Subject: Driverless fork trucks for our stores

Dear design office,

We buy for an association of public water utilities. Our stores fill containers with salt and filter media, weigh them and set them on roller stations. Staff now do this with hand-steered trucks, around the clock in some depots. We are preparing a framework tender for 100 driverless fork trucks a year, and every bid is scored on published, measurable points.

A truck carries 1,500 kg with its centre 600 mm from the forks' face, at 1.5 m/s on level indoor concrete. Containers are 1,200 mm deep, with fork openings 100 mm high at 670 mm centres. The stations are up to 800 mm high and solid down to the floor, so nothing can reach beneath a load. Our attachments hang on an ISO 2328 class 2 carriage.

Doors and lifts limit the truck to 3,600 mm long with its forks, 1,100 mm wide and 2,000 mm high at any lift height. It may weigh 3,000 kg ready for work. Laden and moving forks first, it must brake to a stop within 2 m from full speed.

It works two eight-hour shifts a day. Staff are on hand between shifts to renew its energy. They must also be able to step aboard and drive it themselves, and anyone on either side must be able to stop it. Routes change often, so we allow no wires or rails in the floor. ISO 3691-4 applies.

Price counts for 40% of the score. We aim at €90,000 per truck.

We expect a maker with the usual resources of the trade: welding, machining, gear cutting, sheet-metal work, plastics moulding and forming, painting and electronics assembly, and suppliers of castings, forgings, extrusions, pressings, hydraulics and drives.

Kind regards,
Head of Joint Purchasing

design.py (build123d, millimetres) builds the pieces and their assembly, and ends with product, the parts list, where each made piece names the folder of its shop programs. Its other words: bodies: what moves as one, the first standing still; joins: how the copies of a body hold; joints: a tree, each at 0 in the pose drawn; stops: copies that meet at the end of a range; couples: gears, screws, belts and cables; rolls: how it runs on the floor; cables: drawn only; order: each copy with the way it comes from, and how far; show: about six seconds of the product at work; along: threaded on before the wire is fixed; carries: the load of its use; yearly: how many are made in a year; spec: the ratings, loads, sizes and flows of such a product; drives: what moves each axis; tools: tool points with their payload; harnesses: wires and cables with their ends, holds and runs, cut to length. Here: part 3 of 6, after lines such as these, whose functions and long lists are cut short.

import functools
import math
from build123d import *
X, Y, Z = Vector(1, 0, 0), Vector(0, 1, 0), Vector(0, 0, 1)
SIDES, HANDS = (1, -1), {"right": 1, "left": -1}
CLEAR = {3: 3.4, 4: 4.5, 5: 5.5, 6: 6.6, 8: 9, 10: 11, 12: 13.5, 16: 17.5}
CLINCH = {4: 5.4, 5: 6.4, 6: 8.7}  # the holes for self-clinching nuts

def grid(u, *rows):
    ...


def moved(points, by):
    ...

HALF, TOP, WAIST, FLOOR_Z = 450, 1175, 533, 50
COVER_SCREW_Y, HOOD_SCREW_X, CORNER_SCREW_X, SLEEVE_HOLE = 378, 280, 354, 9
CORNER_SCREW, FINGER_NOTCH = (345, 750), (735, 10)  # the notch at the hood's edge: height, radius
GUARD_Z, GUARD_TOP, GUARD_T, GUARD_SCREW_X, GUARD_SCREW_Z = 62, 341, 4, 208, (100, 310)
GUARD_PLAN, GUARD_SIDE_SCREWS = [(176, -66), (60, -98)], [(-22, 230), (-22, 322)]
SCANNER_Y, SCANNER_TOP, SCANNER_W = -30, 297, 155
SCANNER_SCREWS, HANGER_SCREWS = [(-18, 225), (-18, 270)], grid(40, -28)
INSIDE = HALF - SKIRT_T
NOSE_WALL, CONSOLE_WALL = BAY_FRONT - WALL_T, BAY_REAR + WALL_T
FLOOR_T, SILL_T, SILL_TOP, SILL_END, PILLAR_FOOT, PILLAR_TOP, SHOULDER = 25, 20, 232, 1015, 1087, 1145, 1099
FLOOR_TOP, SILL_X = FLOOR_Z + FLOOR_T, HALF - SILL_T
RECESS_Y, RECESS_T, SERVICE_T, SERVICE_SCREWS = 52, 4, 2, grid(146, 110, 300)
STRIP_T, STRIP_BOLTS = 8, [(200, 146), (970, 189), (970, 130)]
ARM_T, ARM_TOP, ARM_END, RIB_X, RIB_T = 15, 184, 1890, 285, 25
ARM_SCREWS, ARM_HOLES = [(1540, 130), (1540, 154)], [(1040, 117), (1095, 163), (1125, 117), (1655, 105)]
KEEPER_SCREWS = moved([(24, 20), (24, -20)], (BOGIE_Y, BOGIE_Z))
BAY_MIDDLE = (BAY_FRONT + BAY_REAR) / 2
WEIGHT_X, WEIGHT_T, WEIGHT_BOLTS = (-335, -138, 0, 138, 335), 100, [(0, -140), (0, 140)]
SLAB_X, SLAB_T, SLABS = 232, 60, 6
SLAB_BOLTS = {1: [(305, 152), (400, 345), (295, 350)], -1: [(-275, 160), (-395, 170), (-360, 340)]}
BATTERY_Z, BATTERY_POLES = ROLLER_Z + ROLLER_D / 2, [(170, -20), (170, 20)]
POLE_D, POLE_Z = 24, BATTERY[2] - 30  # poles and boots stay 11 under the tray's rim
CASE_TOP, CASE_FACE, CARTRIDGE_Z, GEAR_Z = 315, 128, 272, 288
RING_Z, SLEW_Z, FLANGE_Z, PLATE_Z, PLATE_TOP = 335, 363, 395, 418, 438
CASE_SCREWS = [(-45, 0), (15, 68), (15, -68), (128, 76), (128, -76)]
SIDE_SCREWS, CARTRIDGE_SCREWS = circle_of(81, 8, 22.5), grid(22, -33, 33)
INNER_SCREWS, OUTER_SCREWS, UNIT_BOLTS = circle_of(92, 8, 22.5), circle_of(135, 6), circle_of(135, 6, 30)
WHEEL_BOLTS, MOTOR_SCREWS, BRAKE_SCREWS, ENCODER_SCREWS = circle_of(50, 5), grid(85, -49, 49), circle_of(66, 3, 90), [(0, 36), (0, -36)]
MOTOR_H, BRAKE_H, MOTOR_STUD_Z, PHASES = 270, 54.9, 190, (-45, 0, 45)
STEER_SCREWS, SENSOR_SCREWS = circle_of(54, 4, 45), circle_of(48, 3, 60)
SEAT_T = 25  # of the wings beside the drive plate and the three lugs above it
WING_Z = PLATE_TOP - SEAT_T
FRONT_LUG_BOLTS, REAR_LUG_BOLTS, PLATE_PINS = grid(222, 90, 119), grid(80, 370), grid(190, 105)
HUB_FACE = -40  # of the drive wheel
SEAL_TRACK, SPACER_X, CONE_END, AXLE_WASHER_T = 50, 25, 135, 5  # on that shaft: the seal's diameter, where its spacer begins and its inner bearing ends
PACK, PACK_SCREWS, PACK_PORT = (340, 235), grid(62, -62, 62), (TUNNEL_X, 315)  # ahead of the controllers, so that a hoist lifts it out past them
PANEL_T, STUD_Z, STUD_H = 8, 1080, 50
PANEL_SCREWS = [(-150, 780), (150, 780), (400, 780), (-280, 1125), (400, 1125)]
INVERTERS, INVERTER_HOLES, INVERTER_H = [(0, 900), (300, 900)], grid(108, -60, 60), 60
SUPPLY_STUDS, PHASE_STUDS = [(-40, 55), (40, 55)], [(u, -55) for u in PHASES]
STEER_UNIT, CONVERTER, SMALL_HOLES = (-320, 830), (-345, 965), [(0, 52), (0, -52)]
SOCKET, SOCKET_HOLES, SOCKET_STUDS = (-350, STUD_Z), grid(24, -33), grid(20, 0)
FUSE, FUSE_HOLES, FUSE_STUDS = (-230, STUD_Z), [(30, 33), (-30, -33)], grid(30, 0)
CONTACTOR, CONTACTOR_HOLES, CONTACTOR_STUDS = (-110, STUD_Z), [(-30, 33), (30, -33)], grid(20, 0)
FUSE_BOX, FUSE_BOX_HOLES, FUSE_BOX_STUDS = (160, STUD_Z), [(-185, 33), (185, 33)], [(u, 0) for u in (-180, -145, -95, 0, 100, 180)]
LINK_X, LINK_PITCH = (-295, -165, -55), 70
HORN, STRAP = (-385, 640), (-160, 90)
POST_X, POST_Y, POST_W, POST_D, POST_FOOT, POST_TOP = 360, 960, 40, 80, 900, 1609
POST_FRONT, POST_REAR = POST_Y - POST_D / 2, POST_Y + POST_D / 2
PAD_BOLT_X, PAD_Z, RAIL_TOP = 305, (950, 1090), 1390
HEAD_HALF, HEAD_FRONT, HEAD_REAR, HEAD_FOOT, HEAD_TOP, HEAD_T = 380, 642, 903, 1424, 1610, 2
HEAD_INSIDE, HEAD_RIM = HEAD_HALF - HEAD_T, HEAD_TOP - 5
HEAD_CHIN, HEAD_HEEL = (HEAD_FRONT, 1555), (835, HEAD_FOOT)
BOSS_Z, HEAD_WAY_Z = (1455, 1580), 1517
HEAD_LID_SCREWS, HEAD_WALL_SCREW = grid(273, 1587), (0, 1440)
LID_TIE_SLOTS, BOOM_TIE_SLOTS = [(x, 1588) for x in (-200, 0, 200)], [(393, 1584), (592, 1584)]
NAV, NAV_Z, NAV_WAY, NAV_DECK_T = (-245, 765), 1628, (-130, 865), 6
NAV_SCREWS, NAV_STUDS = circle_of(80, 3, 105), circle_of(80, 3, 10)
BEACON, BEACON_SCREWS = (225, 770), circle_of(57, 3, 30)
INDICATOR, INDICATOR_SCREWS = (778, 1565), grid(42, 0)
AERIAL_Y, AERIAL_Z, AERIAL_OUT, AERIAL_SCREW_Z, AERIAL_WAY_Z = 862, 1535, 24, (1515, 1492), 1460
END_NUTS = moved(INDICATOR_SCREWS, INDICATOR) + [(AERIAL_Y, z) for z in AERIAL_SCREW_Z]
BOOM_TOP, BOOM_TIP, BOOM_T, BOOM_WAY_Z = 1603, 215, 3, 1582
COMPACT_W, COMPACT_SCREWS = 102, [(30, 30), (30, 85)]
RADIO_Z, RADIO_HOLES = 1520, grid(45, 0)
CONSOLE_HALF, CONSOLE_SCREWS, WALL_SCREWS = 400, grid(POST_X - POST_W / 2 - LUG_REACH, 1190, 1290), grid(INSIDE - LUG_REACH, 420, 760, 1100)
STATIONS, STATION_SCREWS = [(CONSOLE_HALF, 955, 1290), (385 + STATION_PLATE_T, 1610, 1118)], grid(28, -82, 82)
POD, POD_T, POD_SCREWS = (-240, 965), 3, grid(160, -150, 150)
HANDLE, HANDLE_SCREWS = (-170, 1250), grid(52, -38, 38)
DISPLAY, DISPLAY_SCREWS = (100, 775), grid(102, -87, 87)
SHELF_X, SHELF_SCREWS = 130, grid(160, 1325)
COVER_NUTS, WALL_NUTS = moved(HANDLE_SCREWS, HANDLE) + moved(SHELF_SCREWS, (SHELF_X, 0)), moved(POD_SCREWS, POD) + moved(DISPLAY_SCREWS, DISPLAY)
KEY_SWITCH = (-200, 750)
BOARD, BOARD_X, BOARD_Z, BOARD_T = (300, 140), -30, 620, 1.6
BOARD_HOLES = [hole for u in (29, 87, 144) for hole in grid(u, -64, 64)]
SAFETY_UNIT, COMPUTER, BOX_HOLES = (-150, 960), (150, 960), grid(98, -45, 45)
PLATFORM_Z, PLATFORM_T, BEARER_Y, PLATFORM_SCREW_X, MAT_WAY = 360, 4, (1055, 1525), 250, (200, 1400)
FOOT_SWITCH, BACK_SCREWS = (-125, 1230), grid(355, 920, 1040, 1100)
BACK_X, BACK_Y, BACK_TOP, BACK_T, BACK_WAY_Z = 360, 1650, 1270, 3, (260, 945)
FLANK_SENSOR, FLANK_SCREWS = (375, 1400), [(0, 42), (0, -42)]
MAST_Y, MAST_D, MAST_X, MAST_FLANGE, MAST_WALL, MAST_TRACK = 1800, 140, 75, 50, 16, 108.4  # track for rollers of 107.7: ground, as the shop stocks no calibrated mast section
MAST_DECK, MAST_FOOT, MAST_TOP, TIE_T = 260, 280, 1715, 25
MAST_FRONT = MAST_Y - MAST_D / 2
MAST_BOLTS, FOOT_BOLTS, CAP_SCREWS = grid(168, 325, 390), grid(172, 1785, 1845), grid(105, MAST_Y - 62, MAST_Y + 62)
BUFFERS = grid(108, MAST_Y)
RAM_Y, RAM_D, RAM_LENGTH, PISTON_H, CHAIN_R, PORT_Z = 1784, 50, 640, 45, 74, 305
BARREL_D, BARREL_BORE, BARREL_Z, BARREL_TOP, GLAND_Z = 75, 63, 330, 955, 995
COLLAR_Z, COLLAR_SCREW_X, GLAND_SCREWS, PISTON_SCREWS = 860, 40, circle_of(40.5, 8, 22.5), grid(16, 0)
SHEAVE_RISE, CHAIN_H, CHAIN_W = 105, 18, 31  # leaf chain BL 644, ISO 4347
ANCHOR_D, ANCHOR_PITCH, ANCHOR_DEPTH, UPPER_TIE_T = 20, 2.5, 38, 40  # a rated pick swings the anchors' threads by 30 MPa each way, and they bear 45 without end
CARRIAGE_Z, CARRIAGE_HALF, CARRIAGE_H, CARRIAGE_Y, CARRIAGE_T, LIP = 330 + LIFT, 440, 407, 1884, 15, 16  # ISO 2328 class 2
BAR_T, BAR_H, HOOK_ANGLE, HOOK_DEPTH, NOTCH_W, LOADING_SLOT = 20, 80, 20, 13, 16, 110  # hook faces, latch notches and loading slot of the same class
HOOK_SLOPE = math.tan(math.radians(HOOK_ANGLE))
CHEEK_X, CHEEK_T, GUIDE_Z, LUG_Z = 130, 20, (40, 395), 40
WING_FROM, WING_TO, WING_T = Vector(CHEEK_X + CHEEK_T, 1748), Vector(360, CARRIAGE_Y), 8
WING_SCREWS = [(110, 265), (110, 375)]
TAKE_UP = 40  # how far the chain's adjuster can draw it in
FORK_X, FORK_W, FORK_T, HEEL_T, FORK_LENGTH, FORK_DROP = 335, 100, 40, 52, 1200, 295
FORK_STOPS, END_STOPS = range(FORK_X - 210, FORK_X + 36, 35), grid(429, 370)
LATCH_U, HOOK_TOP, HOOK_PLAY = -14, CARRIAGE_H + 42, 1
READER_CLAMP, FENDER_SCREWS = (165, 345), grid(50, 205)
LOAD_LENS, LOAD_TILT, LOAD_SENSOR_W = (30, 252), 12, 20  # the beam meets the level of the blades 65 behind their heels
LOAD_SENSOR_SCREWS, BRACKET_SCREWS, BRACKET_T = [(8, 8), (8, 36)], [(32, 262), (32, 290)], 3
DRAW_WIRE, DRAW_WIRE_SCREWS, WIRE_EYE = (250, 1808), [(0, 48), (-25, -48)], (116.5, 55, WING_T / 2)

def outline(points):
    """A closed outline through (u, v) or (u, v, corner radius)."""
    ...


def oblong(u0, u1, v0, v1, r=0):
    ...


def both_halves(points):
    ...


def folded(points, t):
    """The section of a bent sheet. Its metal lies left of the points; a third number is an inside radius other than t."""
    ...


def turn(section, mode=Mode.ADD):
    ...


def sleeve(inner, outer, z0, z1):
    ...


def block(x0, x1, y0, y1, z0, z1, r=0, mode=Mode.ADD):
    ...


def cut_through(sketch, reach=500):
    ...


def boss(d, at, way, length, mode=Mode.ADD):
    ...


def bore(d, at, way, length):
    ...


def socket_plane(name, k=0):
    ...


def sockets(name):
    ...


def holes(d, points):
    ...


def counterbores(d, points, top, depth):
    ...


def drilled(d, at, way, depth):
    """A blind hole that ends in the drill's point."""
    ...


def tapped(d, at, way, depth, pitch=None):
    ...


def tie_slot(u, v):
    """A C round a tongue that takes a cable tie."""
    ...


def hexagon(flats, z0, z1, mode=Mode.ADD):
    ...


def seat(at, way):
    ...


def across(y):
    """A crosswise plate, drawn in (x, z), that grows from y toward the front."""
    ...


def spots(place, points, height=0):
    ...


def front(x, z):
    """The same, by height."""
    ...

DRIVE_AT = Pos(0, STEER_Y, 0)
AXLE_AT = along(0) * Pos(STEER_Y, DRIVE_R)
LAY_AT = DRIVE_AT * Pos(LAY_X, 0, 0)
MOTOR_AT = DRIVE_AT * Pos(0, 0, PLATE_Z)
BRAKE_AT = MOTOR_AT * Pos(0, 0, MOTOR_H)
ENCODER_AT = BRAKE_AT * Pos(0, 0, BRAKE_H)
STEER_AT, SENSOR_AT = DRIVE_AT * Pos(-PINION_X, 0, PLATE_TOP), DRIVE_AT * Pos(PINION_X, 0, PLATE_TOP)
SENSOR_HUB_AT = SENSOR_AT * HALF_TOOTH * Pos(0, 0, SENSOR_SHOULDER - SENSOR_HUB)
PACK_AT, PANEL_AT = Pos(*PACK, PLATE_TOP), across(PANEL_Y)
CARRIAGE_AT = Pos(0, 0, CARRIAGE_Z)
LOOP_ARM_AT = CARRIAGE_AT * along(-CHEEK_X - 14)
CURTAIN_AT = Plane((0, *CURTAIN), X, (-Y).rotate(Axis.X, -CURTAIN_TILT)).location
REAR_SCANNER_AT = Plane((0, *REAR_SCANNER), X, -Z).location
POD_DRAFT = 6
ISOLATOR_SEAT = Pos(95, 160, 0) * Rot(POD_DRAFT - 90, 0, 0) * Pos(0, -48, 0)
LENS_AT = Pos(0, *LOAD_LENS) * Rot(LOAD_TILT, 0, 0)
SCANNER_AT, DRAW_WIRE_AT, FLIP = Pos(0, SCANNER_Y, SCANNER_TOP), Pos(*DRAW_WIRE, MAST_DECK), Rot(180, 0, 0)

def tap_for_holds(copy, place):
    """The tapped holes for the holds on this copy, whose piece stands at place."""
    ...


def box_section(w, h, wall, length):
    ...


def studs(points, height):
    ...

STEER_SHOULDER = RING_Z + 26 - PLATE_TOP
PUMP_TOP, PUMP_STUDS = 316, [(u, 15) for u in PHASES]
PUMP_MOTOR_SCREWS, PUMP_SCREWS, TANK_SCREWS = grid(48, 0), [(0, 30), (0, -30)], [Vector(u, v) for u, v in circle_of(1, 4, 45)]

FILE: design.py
PANEL_UNITS = [(INVERTERS[0], INVERTER_HOLES), (INVERTERS[1], INVERTER_HOLES), (STEER_UNIT, SMALL_HOLES), (CONVERTER, SMALL_HOLES),
               (SOCKET, SOCKET_HOLES), (FUSE, FUSE_HOLES), (CONTACTOR, CONTACTOR_HOLES), (FUSE_BOX, FUSE_BOX_HOLES)]
UNIT_SCREWS = [hole for centre, pattern in PANEL_UNITS for hole in moved(pattern, centre)]
EAR_T = 5  # the feet of the electric units


def make_controller_panel():
    with BuildPart() as panel:
        block(-425, 425, 760, 1142, 0, PANEL_T, 20)
        cut_through(Pos(*SOCKET) * oblong(-38, 38, 8, 90, 6))
        holes(CLEAR[8], PANEL_SCREWS)
        holes(5, UNIT_SCREWS)
        tap_for_holds("Controller panel-1", across(NOSE_WALL))
    return panel.part


def make_inverter():
    with BuildPart() as inverter:
        block(-116, 116, -75, 75, 0, EAR_T, 6)
        block(-98, 98, -72, 72, EAR_T, INVERTER_H - 6, 10)
        with Locations((0, 0, INVERTER_H - 6)):
            with GridLocations(14, 0, 12, 1):
                Box(5, 60, 6, mode=Mode.SUBTRACT)
        holes(CLEAR[5], INVERTER_HOLES)
        studs(SUPPLY_STUDS + PHASE_STUDS, INVERTER_H)
        sockets("Inverter")
    return inverter.part


def small_case(high):
    block(-15, 15, -60, 60, 0, EAR_T, 5)
    block(-75, 75, -44, 44, 0, high, 6)
    with Locations((0, 0, high)):
        with GridLocations(12, 0, 11, 1):
            Box(6, 90, 12, mode=Mode.SUBTRACT)
    holes(CLEAR[5], SMALL_HOLES)


def make_steering_controller():
    with BuildPart() as controller:
        small_case(52)
        sockets("Steering controller")
    return controller.part


def make_converter():
    with BuildPart() as converter:
        small_case(46)
        sockets("Converter")
    return converter.part


def make_battery_socket():
    with BuildPart() as socket:
        block(-36, 36, -41, 0, 0, EAR_T, 4)
        block(-36, 36, -24, 48, 0, STUD_H - 6, 4)
        sockets("Battery socket")
        holes(CLEAR[5], SOCKET_HOLES)
        studs(SOCKET_STUDS, STUD_H)
    return socket.part


def make_main_fuse():
    with BuildPart() as fuse:
        block(-44, 44, -41, 41, 0, EAR_T, 5)
        block(-44, 44, -24, 24, 0, STUD_H - 6, 5)
        block(-14, 14, -11, 11, STUD_H - 6, STUD_H + 6, 2)
        holes(CLEAR[5], FUSE_HOLES)
        studs(FUSE_STUDS, STUD_H)
        sockets("Main fuse")
    return fuse.part


def make_contactor():
    with BuildPart() as contactor:
        block(-40, 40, -41, 41, 0, EAR_T, 5)
        block(-38, 38, -24, 24, 0, STUD_H - 6, 12)
        holes(CLEAR[5], CONTACTOR_HOLES)
        studs(CONTACTOR_STUDS, STUD_H)
        sockets("Contactor")
    return contactor.part


def make_fuse_box():
    with BuildPart() as box:
        block(-195, 195, -24, 41, 0, EAR_T, 5)
        block(-195, 195, -24, 24, 0, STUD_H - 6, 5)
        holes(CLEAR[5], FUSE_BOX_HOLES)
        studs(FUSE_BOX_STUDS, STUD_H)
        sockets("Fuse box")
    return box.part


def make_copper_link():
    with BuildPart() as link:
        block(-LINK_PITCH / 2 - 12, LINK_PITCH / 2 + 12, -12, 12, 0, 3, 4)
        holes(CLEAR[8], grid(LINK_PITCH / 2, 0))
    return link.part


def make_horn():
    with BuildPart() as horn:
        block(-12, 12, -70, 12, 0, EAR_T, 5)
        boss(84, (0, -65, EAR_T), Z, 26)
        boss(50, (0, -65, 31), Z, 8)
        holes(CLEAR[8], [(0, 0)])
        sockets("Horn")
    return horn.part


def make_earthing_strap():
    with BuildPart() as strap:
        block(-15, 15, -STRAP[1], 15, 0, EAR_T, 4)
        holes(CLEAR[8], [(0, 0)])
    return strap.part


# ======================================================================== portal and console

def make_portal_post():
    with BuildPart() as post:
        box_section(POST_W, POST_D, 4, POST_TOP - POST_FOOT)
        bore(25, (0, 0, HEAD_WAY_Z - POST_FOOT), -Y, POST_D)
    return post.part


def make_portal_cap():
    with BuildPart() as cap:
        block(1 - POST_W / 2, POST_W / 2 - 1, 1 - POST_D / 2, POST_D / 2 - 1, 0, 3, 5)
    return cap.part


def make_portal_pad():
    with BuildPart() as pad:
        block(-25, POST_X + 14 - PAD_BOLT_X, -35, 35, 0, POST_FRONT - CONSOLE_WALL, 5)
        holes(CLEAR[12], [(0, 0)])
    return pad.part


def make_portal_rail():
    with BuildPart() as rail:
        box_section(POST_D, 50, 4, 2 * POST_X - POST_W)
    return rail.part


PORTAL_PANEL_Y = POST_FRONT + 18


def make_portal_panel():
    with BuildPart() as panel:
        extrude(Plane.YZ * folded([(PORTAL_PANEL_Y, RAIL_TOP - 50), (PORTAL_PANEL_Y, 1148), (CONSOLE_WALL + 2, 1148)], 2), POST_X - POST_W / 2, both=True)
    return panel.part


def make_data_plate():
    with BuildPart() as plate:
        block(-72, 72, -45, 45, 0, 1, 4)
    return plate.part


HEAD_BOSS = [(0, 0), (12.5, 0, 1), (12.5, POST_FRONT - HEAD_REAR, 1), (0, POST_FRONT - HEAD_REAR)]


def make_head_boss():
    with BuildPart() as spacer:
        turn(HEAD_BOSS)
        holes(8, [(0, 0)])
    return spacer.part


def make_console_cover():
    _, y, z = STATIONS[0]
    with BuildPart() as cover:
        extrude(Plane.XY.offset(PILLAR_TOP + 3) * folded(both_halves([(CONSOLE_HALF, POST_FRONT - 5), (CONSOLE_HALF, POST_REAR + 3)]), 3), RAIL_TOP - PILLAR_TOP - 3)
        for u, v in STATION_SCREWS:
            bore(CLINCH[4], (-HALF, y + u, z + v), X, 2 * HALF)
        for d, points in ((CLEAR[6], CONSOLE_SCREWS), (CLINCH[5], COVER_NUTS), (24, [HANDLE])):
            for u, v in points:
                bore(d, (u, POST_REAR, v), Y, 3)
    return cover.part


def make_console_wall():
    with BuildPart() as wall:
        block(-INSIDE + 2, INSIDE - 2, PLATFORM_Z + 5, PILLAR_TOP + 1, 0, 3, 3)
        holes(CLEAR[6], WALL_SCREWS)
        holes(CLINCH[5], WALL_NUTS)
        holes(22.3, [KEY_SWITCH])
        cut_through(Pos(*KEY_SWITCH) * oblong(-1.6, 1.6, 0, 12.95))
        holes(24, [DISPLAY])
        cut_through(Pos(*POD) * oblong(-120, 120, -120, 130, 20))
    return wall.part


def make_console_shelf():
    with BuildPart() as shelf:
        extrude(Plane.YZ * folded([(115, RAIL_TOP - 22), (115, RAIL_TOP), (0, RAIL_TOP), (0, RAIL_TOP - 80)], 3), 195, both=True)
        for u, v in SHELF_SCREWS:
            bore(CLEAR[5], (u, 0, v), Y, 3)
    return shelf.part


def pod_body(inset=0, rim=0):
    """The control pod as a solid on its flange; with an inset, the room under it."""
    with BuildPart() as body:
        extrude(Plane.XY.offset(-10) * oblong(inset - 141, 141 - inset, inset - 161.05, 161.05 - inset), 110 - inset, taper=POD_DRAFT)
        fillet(body.edges().filter_by(lambda e: e.center().Z > 0), 25 - inset)
        block(-170 - rim, 170 + rim, -180 - rim, 180 + rim, -20, POD_T - inset)
    return body.part


def make_control_pod():
    with BuildPart() as pod:
        add(pod_body())
        add(pod_body(POD_T, 5), mode=Mode.SUBTRACT)
        holes(CLEAR[5], POD_SCREWS)
        with Locations(ISOLATOR_SEAT):
            Cylinder(11.25, 12, mode=Mode.SUBTRACT)
    return pod.part


def make_isolator():
    with BuildPart() as button:
        sockets("Driver stop button")
        turn([(0, -16), (11, -16), (11, 0), (15, 0), (15, 10), (9, 12), (9, 24), (20, 26), (20, 42, 6), (0, 42)])
    return button.part


def make_key_switch():
    with BuildPart() as switch:
        turn([(0, -16), (11, -16), (11, 0), (15, 0), (15, 9, 1.5), (9.5, 9), (9.5, 10.5, 0.6), (0, 10.5)])
        block(-1.5, 1.5, 10.3, 12.7, -2.4, 0)  # lug in the hole's notch
        extrude(Plane.YZ * outline(both_halves([(4, 10), (4, 22), (12, 22, 7), (12, 42, 7)])), 1, both=True)
        sockets("Key switch")
    return switch.part


def make_handle_base():
    with BuildPart() as base:
        block(-62, 62, -48, 48, 0, EAR_T, 8)
        block(-42, 42, -42, 42, EAR_T, 55, 20)
        holes(CLEAR[5], HANDLE_SCREWS)
        sockets("Handle base")
    return base.part


def make_handle_wheel():
    with BuildPart() as wheel:
        with Locations((0, 0, 75)):
            Torus(88, 13)
        block(-88, 88, -16, 16, 68, 82)
        turn([(0, 55), (36, 55), (36, 92, 6), (0, 92)])
    return wheel.part


def make_display():
    with BuildPart() as display:
        block(-112, 112, -97, 97, 0, EAR_T, 8)
        block(-94, 94, -90, 90, EAR_T, 22, 8)
        block(-82, 82, 12, 72, 20, 22, mode=Mode.SUBTRACT)
        with Locations((0, -45, 22)):
            with GridLocations(42, 36, 4, 2):
                Cylinder(11, 8)
        holes(CLEAR[5], DISPLAY_SCREWS)
        sockets("Display")
    return display.part


def make_display_screen():
    with BuildPart() as screen:
        block(-82, 82, 12, 72, 20, 22)
    return screen.part


def console_box(name, high):
    block(-106, 106, -55, 55, 0, EAR_T, 5)
    block(-88, 88, -65, 65, 0, high, 4)
    holes(CLEAR[5], BOX_HOLES)
    sockets(name)


def make_safety_controller():
    with BuildPart() as controller:
        console_box("Safety controller", 55)
        with Locations((0, 0, 55)):
            with GridLocations(22, 0, 7, 1):
                Box(1.5, 132, 4, mode=Mode.SUBTRACT)
    return controller.part


def make_computer():
    with BuildPart() as computer:
        console_box("Computer", 58)
        with Locations((0, 0, 58)):
            with GridLocations(12, 0, 14, 1):
                Box(7, 132, 20, mode=Mode.SUBTRACT)
    return computer.part


def make_interface_board():
    with BuildPart() as board:
        block(-BOARD[0] / 2, BOARD[0] / 2, -BOARD[1] / 2, BOARD[1] / 2, 0, BOARD_T)
        holes(3.2, BOARD_HOLES)
    return board.part


STATION_D, STATION_KEYS = 56, (50, 10, -23, -56)


def make_station_box():
    with BuildPart() as box:
        block(-40, 40, -95, 95, 0, 34, 6)
        block(-39, 39, -94, 94, 34, 35, 5)
        block(-40, 40, -95, 95, 35, STATION_D, 6)
        fillet(box.edges().group_by(Axis.Z)[-1], 3)
        counterbores(4, STATION_SCREWS, STATION_D, 6)
        for v in STATION_KEYS[1:]:
            block(-35, -17, v - 14, v + 14, STATION_D, STATION_D + 1.5)  # legend holders
        sockets("Station box")
    return box.part


def make_stop_button():
    with BuildPart() as button:
        turn([(0, 0), (15, 0), (15, 12), (19, 16), (18, 42, 4), (0, 42)])
    return button.part


@functools.cache
def make_push_button():
    with BuildPart() as button:
        turn([(0, 0), (15, 0), (14.5, 10, 1), (11.5, 10), (11.5, 8), (0, 8)])
    return button.part


def make_station_lamp():
    with BuildPart() as lamp:
        revolve(Plane.XZ * outline([(0, 0), (18, 0), (18, 6), (16, 6), (16, 36, 15), (0, 36)]), Axis.Z)
    return lamp.part


# ======================================================================== head

SLOPE = (Vector(*HEAD_HEEL) - Vector(*HEAD_CHIN)).normalized()


def on_slope(reach):
    return tuple(Vector(*HEAD_CHIN) + SLOPE * reach)[:2]


def head_section():
    return folded([(HEAD_FRONT, HEAD_RIM), HEAD_CHIN, HEAD_HEEL, (HEAD_REAR, HEAD_FOOT), (HEAD_REAR, HEAD_RIM)], HEAD_T)


def make_head_rib():  # carries the boom
    with BuildPart() as rib:
        extrude(folded([(HEAD_FRONT, HEAD_RIM - 5), (*HEAD_CHIN, 10), (*HEAD_HEEL, 10), (HEAD_REAR - 6, HEAD_FOOT)], 40), BOOM_T)
        cut_through(head_section())
    return rib.part


def make_head_shell():
    with BuildPart() as shell:
        extrude(Plane.YZ * head_section(), HEAD_INSIDE, both=True)
        for d, points in ((CLEAR[8], grid(POST_X, *BOSS_Z)), (20, grid(POST_X, HEAD_WAY_Z)), (CLEAR[5], moved(RADIO_HOLES, (0, RADIO_Z))), (3.8, [HEAD_WALL_SCREW])):
            for x, z in points:
                bore(d, (x, HEAD_REAR, z), -Y, HEAD_T)
        for x, z in HEAD_LID_SCREWS:
            bore(3.8, (x, HEAD_FRONT, z), Y, HEAD_REAR - HEAD_FRONT)
        bore(20, (0, HEAD_FRONT, BOOM_WAY_Z), Y, HEAD_T)
    return shell.part


def make_head_end():
    with BuildPart() as end:
        extrude(outline([(HEAD_FRONT, HEAD_TOP - 2, 3), (*HEAD_CHIN, 6), (*HEAD_HEEL, 6), (HEAD_REAR, HEAD_FOOT, 6), (HEAD_REAR, HEAD_TOP - 2, 3)]), HEAD_T)
        holes(CLINCH[4], END_NUTS)
        holes(14, [INDICATOR])
        holes(12, [(AERIAL_Y, AERIAL_WAY_Z)])
    return end.part


def make_head_lid():
    lip = HEAD_TOP - 36
    with BuildPart() as lid:
        extrude(Plane.YZ * folded([(HEAD_REAR + 2, lip), (HEAD_REAR + 2, HEAD_TOP), (HEAD_FRONT - 2, HEAD_TOP), (HEAD_FRONT - 2, lip)], 2), HEAD_HALF, both=True)
        cut_through(oblong(-60, 60, HEAD_FRONT - 10, HEAD_FRONT + 3), 2000)
        for side in SIDES:
            cut_through(oblong(*sorted((side * 338, side * 400)), HEAD_REAR - 3, HEAD_REAR + 10), 2000)
        for x, z in HEAD_LID_SCREWS:
            bore(CLEAR[5], (x, HEAD_FRONT - 2, z), Y, 300)
        for x, z in LID_TIE_SLOTS:
            cut_through(Plane(across(HEAD_REAR)) * tie_slot(x, z), 3)
        holes(190, [NAV])  # the lid lifts off over the scanner
        holes(CLINCH[4], moved(BEACON_SCREWS, BEACON))
        holes(20, [NAV_WAY, BEACON])
    return lid.part


def make_boom_cheek():
    with BuildPart() as cheek:
        extrude(outline([(HEAD_FRONT, BOOM_TOP), (BOOM_TIP, BOOM_TOP, 3), (BOOM_TIP - 3, 1565, 10), (178, 1518, 6), (225, 1462, 10), (305, 1468, 20), (325, 1555, 45),
                         (555, 1555, 60), (605, 1522, 25), on_slope(58), HEAD_CHIN]), BOOM_T)
        holes(CLEAR[5], [tuple((CURTAIN_AT * Pos(0, u, v)).position)[1:] for u, v in COMPACT_SCREWS])
        for y, z in BOOM_TIE_SLOTS:
            cut_through(tie_slot(y, z))
        cut_through(folded([(200, 1502), (214, 1485, 40), (238, 1483)], 4))
    return cheek.part


def make_boom_top():
    with BuildPart() as top:
        block(-COMPACT_W / 2, COMPACT_W / 2, BOOM_TIP + 3, HEAD_FRONT, 0, BOOM_T)
    return top.part


def make_boom_root():
    with BuildPart() as root:
        block(-COMPACT_W / 2 - BOOM_T, COMPACT_W / 2 + BOOM_T, 0, 75, 0, BOOM_T, 2)
    return root.part


def make_compact_scanner():
    r = COMPACT_W / 2
    with BuildPart() as scanner:
        extrude(outline([(-r, -r, r - 1), (r, -r, r - 1), (r, 52, 5), (-r, 52, 5)]), 104)
        fillet(scanner.edges().group_by(Axis.Z)[0], 4)
        for side in SIDES:
            for u, v in COMPACT_SCREWS:
                bore(5, (side * r, u, v), X * -side, 11)
        sockets("Compact scanner")
    return scanner.part


def make_compact_optics():
    with BuildPart() as optics:
        turn([(0, 104), (46, 104), (37, 136), (45, 138), (45, 152, 3), (30, 152), (30, 151), (0, 151)])
    return optics.part


def make_navigation_deck():  # welded between the head's walls, so that the scanner keeps its setting when the lid is off
    near, far = HEAD_FRONT + HEAD_T - NAV[1], HEAD_REAR - HEAD_T - NAV[1]
    with BuildPart() as deck:
        extrude(outline(both_halves([(60, near), (100, -50, 30), (100, 50, 30), (60, far)])), NAV_DECK_T)
        holes(6, NAV_STUDS)
    return deck.part


def make_levelling_plate():  # it is set between two nuts on each of three studs, by a degree each way
    with BuildPart() as plate:
        sleeve(90, 184, 0, 10)
        holes(CLEAR[6], NAV_STUDS)
        holes(6, NAV_SCREWS)
    return plate.part


def make_navigation_base():
    with BuildPart() as base:
        revolve(Plane.XZ * outline([(0, 0), (90, 0), (90, 14, 3), (66, 14, 4), (48, 88, 90), (45.5, 113), (15.03, 113), (15.03, 100), (25, 100), (25, 90), (0, 90)]), Axis.Z)
        holes(CLEAR[6], NAV_SCREWS)
        for u, v in NAV_STUDS:
            cut_through(Plane((u, v, 0), (u, v, 0), Z) * oblong(-10, 30, -10, 10, 9))
        block(-32, 32, 45, 68, 14, 46, 3)
        for side in SIDES:  # two more sockets, which are capped here
            boss(14, (side * 22, 68, 32), Y, 3)
        sockets("Navigation base")
    return base.part


def make_navigation_head():
    with BuildPart() as head:
        turn([(0, 90.1), (24, 90.1), (24, 99.9), (15, 99.9), (15, 115), (45.5, 115), (53, 177, 2), (0, 177)])
        bore(34, (0, 44, 146), Y, 12)  # the beam's window
    return head.part


def make_beacon_base():
    with BuildPart() as base:
        sockets("Beacon base")
        turn([(0, 0), (63, 0), (63, 6, 1), (50, 6), (50, 28), (0, 28)])
        holes(CLEAR[4], BEACON_SCREWS)
    return base.part


def make_beacon_lens():
    with BuildPart() as lens:
        revolve(Plane.XZ * outline([(45, 28), (51, 28), (51, 44, 2), (46, 46), (43, 105, 10), (0, 105), (0, 102), (40, 102, 8)]), Axis.Z)
        with Locations((0, 0, 35)):
            with PolarLocations(51, 36):
                Box(3, 3, 14)
    return lens.part


def make_indicator_base():
    with BuildPart() as base:
        block(-52, 52, -30, 30, 0, 9, 8)
        holes(CLEAR[4], INDICATOR_SCREWS)
        sockets("Indicator base")
    return base.part


def make_indicator():
    with BuildPart() as lamp:
        block(-51, 51, -29, 29, 9, 52, 8)
        fillet(lamp.edges().group_by(Axis.Z)[-1], 7)
        counterbores(4, INDICATOR_SCREWS, 52, 6)
        for r in (6, 12, 18):  # the lens's rings and flutes
            turn([(r - 1, 52), (r, 51.3), (r + 1, 52)], Mode.SUBTRACT)
        for u, _ in grid(24, 0) + grid(29, 0) + grid(34, 0):
            block(u - 0.8, u + 0.8, -20, 20, 51.4, 52, mode=Mode.SUBTRACT)
    return lamp.part


def make_aerial_bracket():
    with BuildPart() as bracket:
        extrude(Plane.YZ * folded([(-55, 0), (0, 0), (0, 42)], 2), 16, both=True)
        holes(CLEAR[4], [(0, z - AERIAL_Z) for z in AERIAL_SCREW_Z])
        bore(CLEAR[10], (0, 0, AERIAL_OUT), -Y, 2)
    return bracket.part


def make_aerial():
    with BuildPart() as aerial:
        sockets("Aerial")
        turn([(0, 0), (17, 0), (16, 7), (7, 16), (5.5, 24), (5.5, 115), (2.8, 140), (2.5, 210, 1), (0, 210)])
    return aerial.part


def make_radio():
    with BuildPart() as radio:
        block(-65, 65, -39, 39, 0, 36, 4)
        for u, v in RADIO_HOLES:
            bore(5, (u, v, 0), Z, 10)
        sockets("Radio")
    return radio.part


# ======================================================================== mast and cylinder

def make_mast_channel():
    half, track = MAST_D / 2, MAST_TRACK / 2
    with BuildPart() as channel:
        extrude(outline(both_halves([(half, 0), (half, MAST_FLANGE), (track, MAST_FLANGE), (track, MAST_WALL)])), MAST_TOP - MAST_FOOT)
        for x, y in CAP_SCREWS[::2]:
            tapped(8, (y - MAST_Y, x - MAST_X, MAST_TOP - MAST_FOOT), -Z, 20)
        bore(11, (40, MAST_WALL, MAST_TOP - MAST_FOOT - 20), -Y, MAST_WALL)
    return channel.part

def make_mast_foot():
    with BuildPart() as foot:
        extrude(outline(both_halves([(200, MAST_FRONT), (200, 1875, 10)])), MAST_FOOT - MAST_DECK)
        holes(CLEAR[16], FOOT_BOLTS)
        holes(25, [(0, RAM_Y)])
        holes(8, BUFFERS)
    return foot.part


def make_lower_tie():
    with BuildPart() as tie:
        extrude(outline(both_halves([(200, MAST_DECK), (200, 420, 15)])), TIE_T)
        holes(CLEAR[16], MAST_BOLTS)
        holes(44, [(0, PORT_Z)])
    return tie.part


TIE_ANCHOR = (0, COLLAR_Z + 40, MAST_FRONT - RAM_Y + CHAIN_R)


def make_upper_tie():
    with BuildPart() as tie:
        block(-115, 115, COLLAR_Z - 40, COLLAR_Z + 40, 0, UPPER_TIE_T, 8)
        holes(CLEAR[8], grid(COLLAR_SCREW_X, COLLAR_Z))
        tapped(ANCHOR_D, TIE_ANCHOR, -Y, ANCHOR_DEPTH, ANCHOR_PITCH)
    return tie.part


def make_mast_cap():
    with BuildPart() as cap:
        block(-MAST_X - MAST_FLANGE, MAST_X + MAST_FLANGE, MAST_FRONT - 4, MAST_FRONT + MAST_D + 4, 0, 10, 6)
        holes(CLEAR[8], CAP_SCREWS)
        holes(8, BUFFERS)
    return cap.part


CYLINDER_BASE = [(0, -10), (12.3, -10, 1), (12.3, 0), (42, 0, 1), (42, 50, 1), (31.2, 50), (31.2, 55, 1), (10, 55), (10, 71, 0.5), (0, 71)]  # the piston lands on the boss
BASE_PORT, BASE_SPOT, PORT_PITCH = (0, -39, PORT_Z - MAST_FOOT), 27, 1.5  # port M16 x 1.5, ISO 9974-1
BARREL_LENGTH, BARREL_SPIGOT, BARREL_MOUTH, MOUTH_DEPTH, MOUTH_CONE = BARREL_TOP - BARREL_Z, 74, 67, 28, 8
BARREL = [(BARREL_BORE / 2, 0), (BARREL_D / 2, 0), (BARREL_D / 2, BARREL_LENGTH - 7), (BARREL_SPIGOT / 2, BARREL_LENGTH - 7), (BARREL_SPIGOT / 2, BARREL_LENGTH, 0.3),
          (BARREL_MOUTH / 2, BARREL_LENGTH, 0.3), (BARREL_MOUTH / 2, BARREL_LENGTH - MOUTH_DEPTH), (BARREL_BORE / 2, BARREL_LENGTH - MOUTH_DEPTH - MOUTH_CONE)]
CYLINDER_HEAD = [(33, 0), (BARREL_SPIGOT / 2 + 0.03, 0), (BARREL_SPIGOT / 2 + 0.03, -6, 0.5), (47.5, -6, 3), (47.5, 40, 0.5), (33, 40, 0.5)]
GLAND = [(27.5, -34, 0.5), (32.98, -34, 1), (32.98, 0), (47.5, 0, 0.5), (47.5, 15, 1), (29, 15, 0.5), (29, 9), (25.5, 9), (25.5, 6), (27.5, 6)]
PISTON = [(0, 0), (26.5, 0, 0.5), (26.5, 7.3), (31.35, 7.3), (31.35, PISTON_H, 1), (0, PISTON_H)]
PISTON_ROD = [(0, 0), (RAM_D / 2, 0), (RAM_D / 2, RAM_LENGTH, 1.5), (0, RAM_LENGTH)]
SHEAVE = [(14, -21, 0.5), (CHAIN_R, -21, 1), (CHAIN_R, -16), (CHAIN_R - CHAIN_H / 2, -16), (CHAIN_R - CHAIN_H / 2, 16), (CHAIN_R, 16), (CHAIN_R, 21, 1), (14, 21, 0.5)]
SHEAVE_PIN = [(0, -37), (12.48, -37, 1), (12.48, -33.6), (11.95, -33.6), (11.95, -32.3), (12.48, -32.3), (12.48, 32.3), (11.95, 32.3), (11.95, 33.6), (12.48, 33.6), (12.48, 37, 1), (0, 37)]  # grooves to DIN 471
STOP_TUBE = (55, 60, 110)  # bore, outside, length


def make_cylinder_base():
    with BuildPart() as base:
        turn(CYLINDER_BASE)
        bore(BASE_SPOT, BASE_PORT, -Y, 3)
        tapped(16, BASE_PORT, Y, 16, PORT_PITCH)
        drilled(10, (0, -20, 55), -Z, 28)
    return base.part


def make_cylinder_barrel():  # the seal passes the head's seam and the vent untouched in the wide mouth, and a cone of 14 degrees leads it into the bore
    with BuildPart() as barrel:
        turn(BARREL)
        bore(3, (0, 0, BARREL_LENGTH - MOUTH_DEPTH + 6), X, BARREL_D)  # vent
    return barrel.part


def make_cylinder_head():
    with BuildPart() as head:
        turn(CYLINDER_HEAD)
        for u, v in GLAND_SCREWS:
            tapped(6, (u, v, GLAND_Z - BARREL_TOP), -Z, 13)
    return head.part


def make_gland():
    with BuildPart() as gland:
        turn(GLAND)
        holes(CLEAR[6], GLAND_SCREWS)
    return gland.part


def make_piston():
    with BuildPart() as piston:
        turn(PISTON)
        tapped(12, (0, 0, PISTON_H), -Z, 18)
        for u, v in PISTON_SCREWS:
            tapped(6, (u, v, 0), Z, 12)
    return piston.part


def make_piston_seal():  # drawn free: bore and seat each squeeze a lip by 0.3
    with BuildPart() as seal:
        turn([(26.6, 0), (31.4, 0), (31.8, 6), (30.2, 7), (29.6, 3), (28.4, 3), (27.8, 7), (26.2, 6)])
    return seal.part


def make_stop_tube():  # meets the gland once the buffers have given 2 mm, and takes the oil's force off the mast's cap
    inner, outer, length = STOP_TUBE
    with BuildPart() as tube:
        sleeve(inner, outer, 0, length)
    return tube.part


def make_seal_washer():
    with BuildPart() as washer:
        boss(BARREL_BORE - 3, (0, 0, 0), Z, 3)
        holes(CLEAR[6], PISTON_SCREWS)
    return washer.part


def make_cylinder_collar():
    with BuildPart() as collar:
        extrude(outline(both_halves([(54, MAST_FRONT - RAM_Y), (54, 50, 48)])), 15)
        holes(BARREL_D + 0.3, [(0, 0)])
        for side in SIDES:
            tapped(8, (side * COLLAR_SCREW_X, MAST_FRONT - RAM_Y, 7.5), Y, 18)
    return collar.part


def make_piston_rod():
    with BuildPart() as rod:
        turn(PISTON_ROD)
        for z, way in ((0, Z), (RAM_LENGTH, -Z)):
            tapped(12, (0, 0, z), way, 25)
    return rod.part


def make_burst_valve():  # it is turned until its outlet points down, and locked by its sealing nut
    with BuildPart() as valve:
        hexagon(22, 11, 105)
        boss(16, (0, 0, 11), -Z, 23)
        sockets("Burst valve")
        bore(9, (0, 0, -12), Z, 110)
        bore(8, socket_plane("Burst valve").origin, Y, 20)
    return valve.part


def make_crosshead():
    with BuildPart() as crosshead:
        block(1 - MAST_X, MAST_X - 1, -32, 32, 0, 20, 5)
        holes(CLEAR[12], [(0, 0)])
    return crosshead.part


def make_crosshead_cheek():
    with BuildPart() as cheek:
        extrude(outline(both_halves([(30, 20 - SHEAVE_RISE), (30, 30, 28)])), 10)
        holes(25, [(0, 0)])
        bore(6, (0, 0, 5), Y, 31)
    return cheek.part


def make_sheave():
    with BuildPart() as sheave:
        turn(SHEAVE)
    return sheave.part


def make_sheave_pin():
    with BuildPart() as pin:
        turn(SHEAVE_PIN)
    return pin.part


ANCHOR_H = 52


def make_chain_anchor(length):
    with BuildPart() as anchor:
        boss(ANCHOR_D, (0, 0, 16), -Z, length)
        extrude(Plane.YZ * outline(both_halves([(12, 16), (12, ANCHOR_H, 10)])), CHAIN_W / 2, both=True)
        for x in (-10, 3):
            block(x, x + 7, -13, 13, 30, ANCHOR_H, mode=Mode.SUBTRACT)
        boss(8, (-CHAIN_W / 2, 0, 40), X, CHAIN_W)
    return anchor.part


def make_height_encoder():
    with BuildPart() as encoder:
        block(-33, 33, -56, 56, 0, EAR_T, 5)
        block(-30, 30, -38, 38, 0, 62, 8)
        boss(12, (0, 0, 62), Z, 12)
        holes(CLEAR[6], DRAW_WIRE_SCREWS)
        sockets("Height encoder")
    return encoder.part


def make_flank_sensor():
    with BuildPart() as sensor:
        block(-20, 20, -52, 52, 0, EAR_T, 8)
        turn([(0, 0), (31, 0), (31, 42, 2), (25, 42), (21, 70), (26, 70), (26, 78, 2), (0, 78)])
        holes(CLEAR[6], FLANK_SCREWS)
        sockets("Flank sensor")
    return sensor.part


# ======================================================================== carriage and forks

def make_carriage_plate():
    with BuildPart() as plate:
        block(-CARRIAGE_HALF, CARRIAGE_HALF, 20, CARRIAGE_H - 20, 0, CARRIAGE_T, 4)
        holes(5, BRACKET_SCREWS + FENDER_SCREWS)
        holes(CLEAR[10], END_STOPS)
    return plate.part


def fork_bar():
    """Its hook edge lies on the x axis, and the face that the forks lean on at z = 0."""
    extrude(Plane.YZ * outline([(0, 0), (0, LIP), ((LIP - BAR_T) / HOOK_SLOPE, BAR_T), (-BAR_H, BAR_T), (-BAR_H, 0)]), CARRIAGE_HALF, both=True)


def make_lower_fork_bar():
    with BuildPart() as bar:
        fork_bar()
        cut_through(oblong(-LOADING_SLOT / 2, LOADING_SLOT / 2, -HOOK_DEPTH, 10, 3))
    return bar.part


def make_upper_fork_bar():
    with BuildPart() as bar:
        fork_bar()
        for x in FORK_STOPS:
            for side in SIDES:
                cut_through(Pos(side * x, 0) * oblong(-NOTCH_W / 2, NOTCH_W / 2, -HOOK_DEPTH, 10, 1))
        holes(10, moved(END_STOPS, (0, -CARRIAGE_H)))
    return bar.part


def make_carriage_cheek():
    with BuildPart() as cheek:
        extrude(outline([(1752, -8, 30), (1850, -8, 10), (1870, 25), (CARRIAGE_Y, 25), (CARRIAGE_Y, CARRIAGE_H - 25), (1870, CARRIAGE_H - 25), (1845, 445, 15), (1740, 445, 8), (1740, 235), (1752, 200)]), CHEEK_T)
        holes(60.4, [(MAST_Y, z) for z in GUIDE_Z])
    return cheek.part


def make_carriage_wing():
    long = (WING_TO - WING_FROM).length
    with BuildPart() as wing:
        extrude(outline([(0, 420), (0, 232), (48, 228, 30), (100, 55, 18), (long, 55), (long, CARRIAGE_H - 22)]), WING_T)
        holes(6, [(READER_CLAMP[0] - u, READER_CLAMP[1] + v) for u, v in CLAMP_SCREWS] + WING_SCREWS)
        tapped(4, WIRE_EYE, Y, 8)
    return wing.part


def make_wire_eye():
    with BuildPart() as eye:
        turn([(0, -6), (2, -6, 0.4), (2, 0), (4, 0), (4, 14, 1), (0, 14)])
        bore(3, (-4, 0, 9), X, 8)
    return eye.part


def make_chain_lug():
    with BuildPart() as lug:
        extrude(outline(both_halves([(32, RAM_Y + CHAIN_R - 20, 8), (52, CARRIAGE_Y)])), 25)
        holes(ANCHOR_D + 1, [(0, RAM_Y + CHAIN_R)])
    return lug.part


def make_loop_arm():
    with BuildPart() as arm:
        extrude(outline([(1668, 385, 5), (1740, 375), (1740, 435), (1668, 435, 5)]), 8)
        tap_for_holds("Loop arm-1", LOOP_ARM_AT)
    return arm.part


GUIDE_STUB = [(0, -26), (25.02, -26, 1), (25.02, -2), (34, -2, 0.5), (34, 0), (30, 0), (30, 14, 2), (0, 14)]


def make_guide_stub():
    with BuildPart() as stub:
        turn(GUIDE_STUB)
    return stub.part


def make_guide_race():
    web = MAST_X + MAST_WALL + 0.3 - CHEEK_X
    with BuildPart() as race:
        turn([(0, web), (12, web), (14, -35), (35, -35), (35, -29), (42, -29), (42, -12), (35, -12), (35, -4), (25, -4, 1), (25, -27), (0, -27)])
    return race.part


def make_guide_roller():
    with BuildPart() as roller:
        turn([(35.3, -36), (53.85, -36, 2), (53.85, -5, 2), (35.3, -5), (35.3, -11.95), (42.03, -11.95), (42.03, -29.05), (35.3, -29.05)])
    return roller.part


def make_fork():  # its hooks are ISO 2328 class 2; the shank is longer below them, as the carriage stays above the load arms
    sole, tip, throat, mouth = -FORK_DROP, FORK_T + FORK_LENGTH, -LIP - 0.5, -LIP - 0.5 - HOOK_DEPTH * HOOK_SLOPE
    with BuildPart() as fork:
        extrude(outline([(0, sole, 55), (800, sole), (tip, sole + 30, 3), (tip, sole + FORK_T, 3), (HEEL_T, sole + FORK_T, 20), (HEEL_T, 245), (FORK_T, 260), (FORK_T, 500, 5), (0, 500, 5),
                         (0, HOOK_TOP), (-38, HOOK_TOP, 10), (-38, CARRIAGE_H - HOOK_DEPTH), (mouth, CARRIAGE_H - HOOK_DEPTH), (throat, CARRIAGE_H), (0, CARRIAGE_H),
                         (0, -HOOK_PLAY), (throat, -HOOK_PLAY), (mouth, HOOK_DEPTH - HOOK_PLAY), (-38, HOOK_DEPTH - HOOK_PLAY), (-38, -34, 10), (0, -40)]), FORK_W)
        bore(15.5, (LATCH_U, HOOK_TOP, FORK_W / 2), -Y, 60)
        bore(20, (LATCH_U, HOOK_TOP, FORK_W / 2), -Y, 32)
    return fork.part


LATCH_SPRING = (-26, 29)  # its seat on the pin, and its fitted length: it presses with 20 N, and with 36 N when the pin is drawn


def make_latch_body():
    with BuildPart() as body:
        hexagon(22, 0, 8)
        boss(20, (0, 0, 0), -Z, 28)
        bore(15.3, (0, 0, sum(LATCH_SPRING)), -Z, 40)
        holes(8.2, [(0, 0)])
    return body.part


def make_fork_pin():  # its riveted knob keeps it in the latch
    with BuildPart() as pin:
        turn([(0, -54), (7.5, -54, 1), (7.5, LATCH_SPRING[0]), (4, LATCH_SPRING[0]), (4, 8), (7, 8), (7, 20), (11, 24), (11, 32, 2), (0, 32)])
    return pin.part


CLAMP_SCREWS, ROD_U, ROD_D = [(4, 0), (19, 0)], -12, 12


def make_reader_clamp():
    with BuildPart() as clamp:
        block(-27, 27, -12.5, 12.5, 0, 25)
        holes(CLEAR[6], CLAMP_SCREWS)
        bore(ROD_D + 0.1, (ROD_U, -13, 12.5), Y, 26)
        bore(6, (ROD_U, 0, 25), -Z, 12.5)
    return clamp.part


ROD_PATH, ROD_BEND = [(ROD_U, -15), (ROD_U, 70), (28, 70), (28, 162)], 19


def make_reader_rod():
    with BuildPart() as rod:
        with BuildLine() as path:
            FilletPolyline(*ROD_PATH, radius=ROD_BEND)
        with BuildSketch(Plane((*ROD_PATH[0], 0), z_dir=Y)):
            Circle(ROD_D / 2)
        sweep(path=path.line)
    return rod.part


def make_code_reader():
    with BuildPart() as reader:
        extrude(outline([(-32, 0, 3), (40, 0, 10), (40, 96, 3), (-32, 96, 3)]), 19, both=True)
        block(-33, -30, 38, 88, -12, 12, mode=Mode.SUBTRACT)  # window
        bore(ROD_D, (0, 0, 0), Y, 15)
        sockets("Code reader")
        for v in (68, 80):
            boss(7, (24, v, 19), Z, 1)
        for v in range(28, 61, 8):  # status lights
            boss(3, (33, v, 19), Z, 0.6)
        extrude(Plane.YZ * folded([(96, 21), (96, -19, 0), (0, -19)], 1.5), 40, both=True)  # visor, and the head of its screw
        boss(7, (10, 97.5, 10), Y, 3)
    return reader.part


def make_load_sensor():  # looks down between the heels, and switches on whatever lies on the blades there, 510 away or nearer; the floor is 595 away at least
    with BuildPart() as sensor:
        block(-LOAD_SENSOR_W / 2, LOAD_SENSOR_W / 2, -18, 18, 0, 44, 3)
        block(-7, 7, -10, 14, 0, 1, 3, Mode.SUBTRACT)  # lens
        for u, v in LOAD_SENSOR_SCREWS:
            bore(4, (LOAD_SENSOR_W / 2, u, v), -X, 9)
        sockets("Load sensor")
    return sensor.part


def make_sensor_bracket():
    with BuildPart() as bracket:
        extrude(Plane.XY.offset(250) * folded([(LOAD_SENSOR_W / 2, 46), (LOAD_SENSOR_W / 2, 0), (42, 0)], BRACKET_T), 52, dir=Z)
        for x, z in BRACKET_SCREWS:
            bore(CLEAR[5], (x, 0, z), Y, BRACKET_T)
        for u, v in LOAD_SENSOR_SCREWS:
            bore(CLEAR[4], (LENS_AT * Pos(LOAD_SENSOR_W / 2, u, v)).position, X, BRACKET_T)
    return bracket.part


def make_sensor_fender():
    with BuildPart() as fender:
        extrude(Plane.YZ * folded([(50, 245), (0, 245), (0, 190)], 5), 70, both=True)
        for x, z in FENDER_SCREWS:
            bore(CLEAR[5], (x, 0, z), Y, 5)
        cut_through(oblong(-12, 12, 20, 60, 4))  # for the sensor's beam
    return fender.part


def make_reflector():
    with BuildPart() as reflector:
        with BuildSketch():
            Ellipse(32, 22)
        extrude(amount=4)
    return reflector.part


# ======================================================================== screws: standard, thread, length, seats

COVER_AT = AXLE_AT * Pos(0, 0, CASE_FACE)
INNER_CUP_AT = COVER_AT * Pos(0, 0, 8.25)
UPPER_TIE_AT = across(MAST_FRONT)
ANCHOR_AT = [Pos(0, RAM_Y - CHAIN_R, COLLAR_Z + 40), Pos(0, RAM_Y + CHAIN_R, CARRIAGE_Z + LUG_Z + 25 + TAKE_UP - 16)]
CHAIN_LUG_AT = Pos(0, RAM_Y + CHAIN_R, CARRIAGE_Z + LUG_Z)
LINKED = [(x + side * LINK_PITCH / 2, STUD_Z) for x in LINK_X for side in SIDES]
BATTERY_AT = Pos(0, BAY_MIDDLE, BATTERY_Z)
STUDS = {  # the M8 studs that take cable lugs
    "Battery cells-1": spots(BATTERY_AT, BATTERY_POLES, POLE_Z),
    "Battery socket-1": spots(PANEL_AT * Pos(*SOCKET), SOCKET_STUDS[1:], STUD_H),
    "Fuse box-1": spots(PANEL_AT * Pos(*FUSE_BOX), FUSE_BOX_STUDS[1:], STUD_H),
    **{f"Inverter-{k}": spots(PANEL_AT * Pos(*centre), PHASE_STUDS + SUPPLY_STUDS, INVERTER_H) for k, centre in enumerate(INVERTERS, 1)},
    "Pump motor-1": spots(PACK_AT, PUMP_STUDS, PUMP_TOP),
    "Traction stator-1": [MOTOR_AT * seat((x, 100, MOTOR_STUD_Z), Y) for x in PHASES],
}
LUG_T, SMALL_LUG_T = 2, 1  # each nut stands on its cable's lug; the battery socket's minus stud also takes the converter's
TERMINALS = [place * Pos(0, 0, LUG_T + SMALL_LUG_T * (copy == "Battery socket-1")) for copy, places in STUDS.items() for place in places]


def from_sides(x, points, place=Pos()):
    return [place * seat((side * x, u, v), X * side) for side in SIDES for u, v in points]


def from_rear(y, points):
    return [seat((x, y, z), Y) for x, z in points]


GUIDE_AT = from_sides(CHEEK_X, [(MAST_Y, z) for z in GUIDE_Z], CARRIAGE_AT)
CORNER_SEATS = spots(Pos(), grid(CORNER_SCREW_X, COVER_SCREW_Y), TOP) + [front(side * CORNER_SCREW[0], CORNER_SCREW[1]).location for side in SIDES]
HOOD_SEATS = spots(Pos(), grid(HOOD_SCREW_X, COVER_SCREW_Y), TOP)
SCREWS = {  # those of the drive unit, running gear, mast and carriage are set with thread locker
    "Weight bolt": ("ISO4017", 16, 120, [p for x in WEIGHT_X for p in spots(Pos(x, BAY_MIDDLE), WEIGHT_BOLTS, FLOOR_TOP + WEIGHT_T)]),
    "Nose weight bolt": ("DIN931", 16, 380, [p * FLIP for p in spots(Pos(), SLAB_BOLTS[1] + SLAB_BOLTS[-1], WING_Z - SLABS * SLAB_T)]),
    "Drive plate bolt": ("ISO4017", 12, 45, spots(Pos(), FRONT_LUG_BOLTS + REAR_LUG_BOLTS, PLATE_TOP + SEAT_T)),
    "Service cover screw": ("ISO7380", 6, 8, spots(across(RECESS_Y), SERVICE_SCREWS, SERVICE_T)),
    "Arm screw": ("ISO7380", 6, 12, from_sides(HALF, ARM_SCREWS)),
    "Backrest screw": ("ISO7380", 6, 8, from_rear(BACK_Y + BACK_T, BACK_SCREWS)),
    "Strip bolt": ("ISO4017", 10, 25, from_sides(HALF + STRIP_T, STRIP_BOLTS)),
    "Keeper screw": ("ISO4017", 8, 20, [seat((side * (RIB_X - 5), y, z), X * -side) for side in SIDES for y, z in KEEPER_SCREWS]),
    "Case cover screw": ("ISO4762", 6, 20, spots(COVER_AT, SIDE_SCREWS, 10)),
    "Cartridge screw": ("ISO4762", 6, 16, spots(LAY_AT, CARTRIDGE_SCREWS, CARTRIDGE_Z + 6)),
    "Gear screw": ("ISO4017", 10, 20, spots(LAY_AT, [(0, 0)], GEAR_Z + 16.5)),
    "Case lid screw": ("ISO4762", 8, 25, spots(DRIVE_AT, CASE_SCREWS, CASE_TOP + 11)),
    "Axle bolt": ("ISO4017", 12, 30, spots(AXLE_AT, [(0, 0)], CONE_END + AXLE_WASHER_T)),
    "Wheel bolt": ("ISO4017", 12, 25, [p * FLIP for p in spots(AXLE_AT, WHEEL_BOLTS, HUB_FACE)]),
    "Inner ring screw": ("ISO4762", 10, 70, spots(DRIVE_AT, INNER_SCREWS, SLEW_Z + 24)),
    "Outer ring screw": ("ISO4762", 12, 30, spots(DRIVE_AT, OUTER_SCREWS, PLATE_Z - 13)),
    "Drive unit bolt": ("ISO4017", 12, 65, spots(DRIVE_AT, UNIT_BOLTS, PLATE_TOP)),
    "Motor screw": ("ISO4762", 8, 25, spots(MOTOR_AT, MOTOR_SCREWS, 12)),
    "Motor pinion screw": ("ISO4017", 6, 16, [DRIVE_AT * Pos(0, 0, GEAR_Z - 4) * FLIP]),
    "Brake screw": ("ISO4762", 6, 65, spots(BRAKE_AT, BRAKE_SCREWS, BRAKE_H)),
    "Encoder screw": ("ISO4762", 4, 10, spots(ENCODER_AT, ENCODER_SCREWS, 3)),
    "Steering motor screw": ("ISO4762", 8, 25, spots(STEER_AT, STEER_SCREWS, 10)),
    "Steering pinion screw": ("ISO4017", 8, 20, [STEER_AT * Pos(0, 0, STEER_SHOULDER - 28) * FLIP]),
    "Steering sensor screw": ("ISO4762", 5, 16, spots(SENSOR_AT, SENSOR_SCREWS, 5)),
    "Sensor pinion screw": ("ISO4762", 5, 12, [SENSOR_HUB_AT * Pos(0, 0, -2) * FLIP]),
    "Pump motor screw": ("ISO4762", 8, 75, spots(PACK_AT * FLIP, PUMP_MOTOR_SCREWS)),
    "Pump screw": ("ISO4762", 8, 100, spots(PACK_AT * FLIP, PUMP_SCREWS, 90)),
    "Tank screw": ("ISO7380", 5, 12, [PACK_AT * seat(way * 65 - Z * 8, way) for way in TANK_SCREWS]),
    "Power pack screw": ("ISO4017", 8, 70, spots(PACK_AT, PACK_SCREWS, 60)),
    "Panel screw": ("ISO4762", 8, 20, spots(PANEL_AT, PANEL_SCREWS)),
    "Unit screw": ("ISO4762", 5, 12, spots(PANEL_AT, UNIT_SCREWS, EAR_T)),
    "Horn bolt": ("ISO4017", 8, 20, spots(across(NOSE_WALL), [HORN], EAR_T)),
    "Strap bolt": ("ISO4017", 8, 20, spots(across(NOSE_WALL), [STRAP], EAR_T)),
    "Guard screw": ("ISO7380", 8, 12, [front(side * GUARD_SCREW_X, z).offset(GUARD_T).location for side in SIDES for z in GUARD_SCREW_Z]),
    "Guard side screw": ("ISO7380", 6, 8, from_sides(GUARD_PLAN[0][0] + GUARD_T, GUARD_SIDE_SCREWS)),
    "Front scanner screw": ("ISO7380", 6, 12, from_sides(SCANNER_W / 2 + 3, SCANNER_SCREWS)),
    "Hanger screw": ("ISO7380", 6, 12, spots(Pos(), HANGER_SCREWS, GUARD_TOP + GUARD_T)),
    "Rear scanner screw": ("ISO4762", 5, 16, from_sides(COMPACT_W / 2 + 8, COMPACT_SCREWS, REAR_SCANNER_AT)),
    "Curtain scanner screw": ("ISO7380", 5, 12, from_sides(COMPACT_W / 2 + BOOM_T, COMPACT_SCREWS, CURTAIN_AT)),
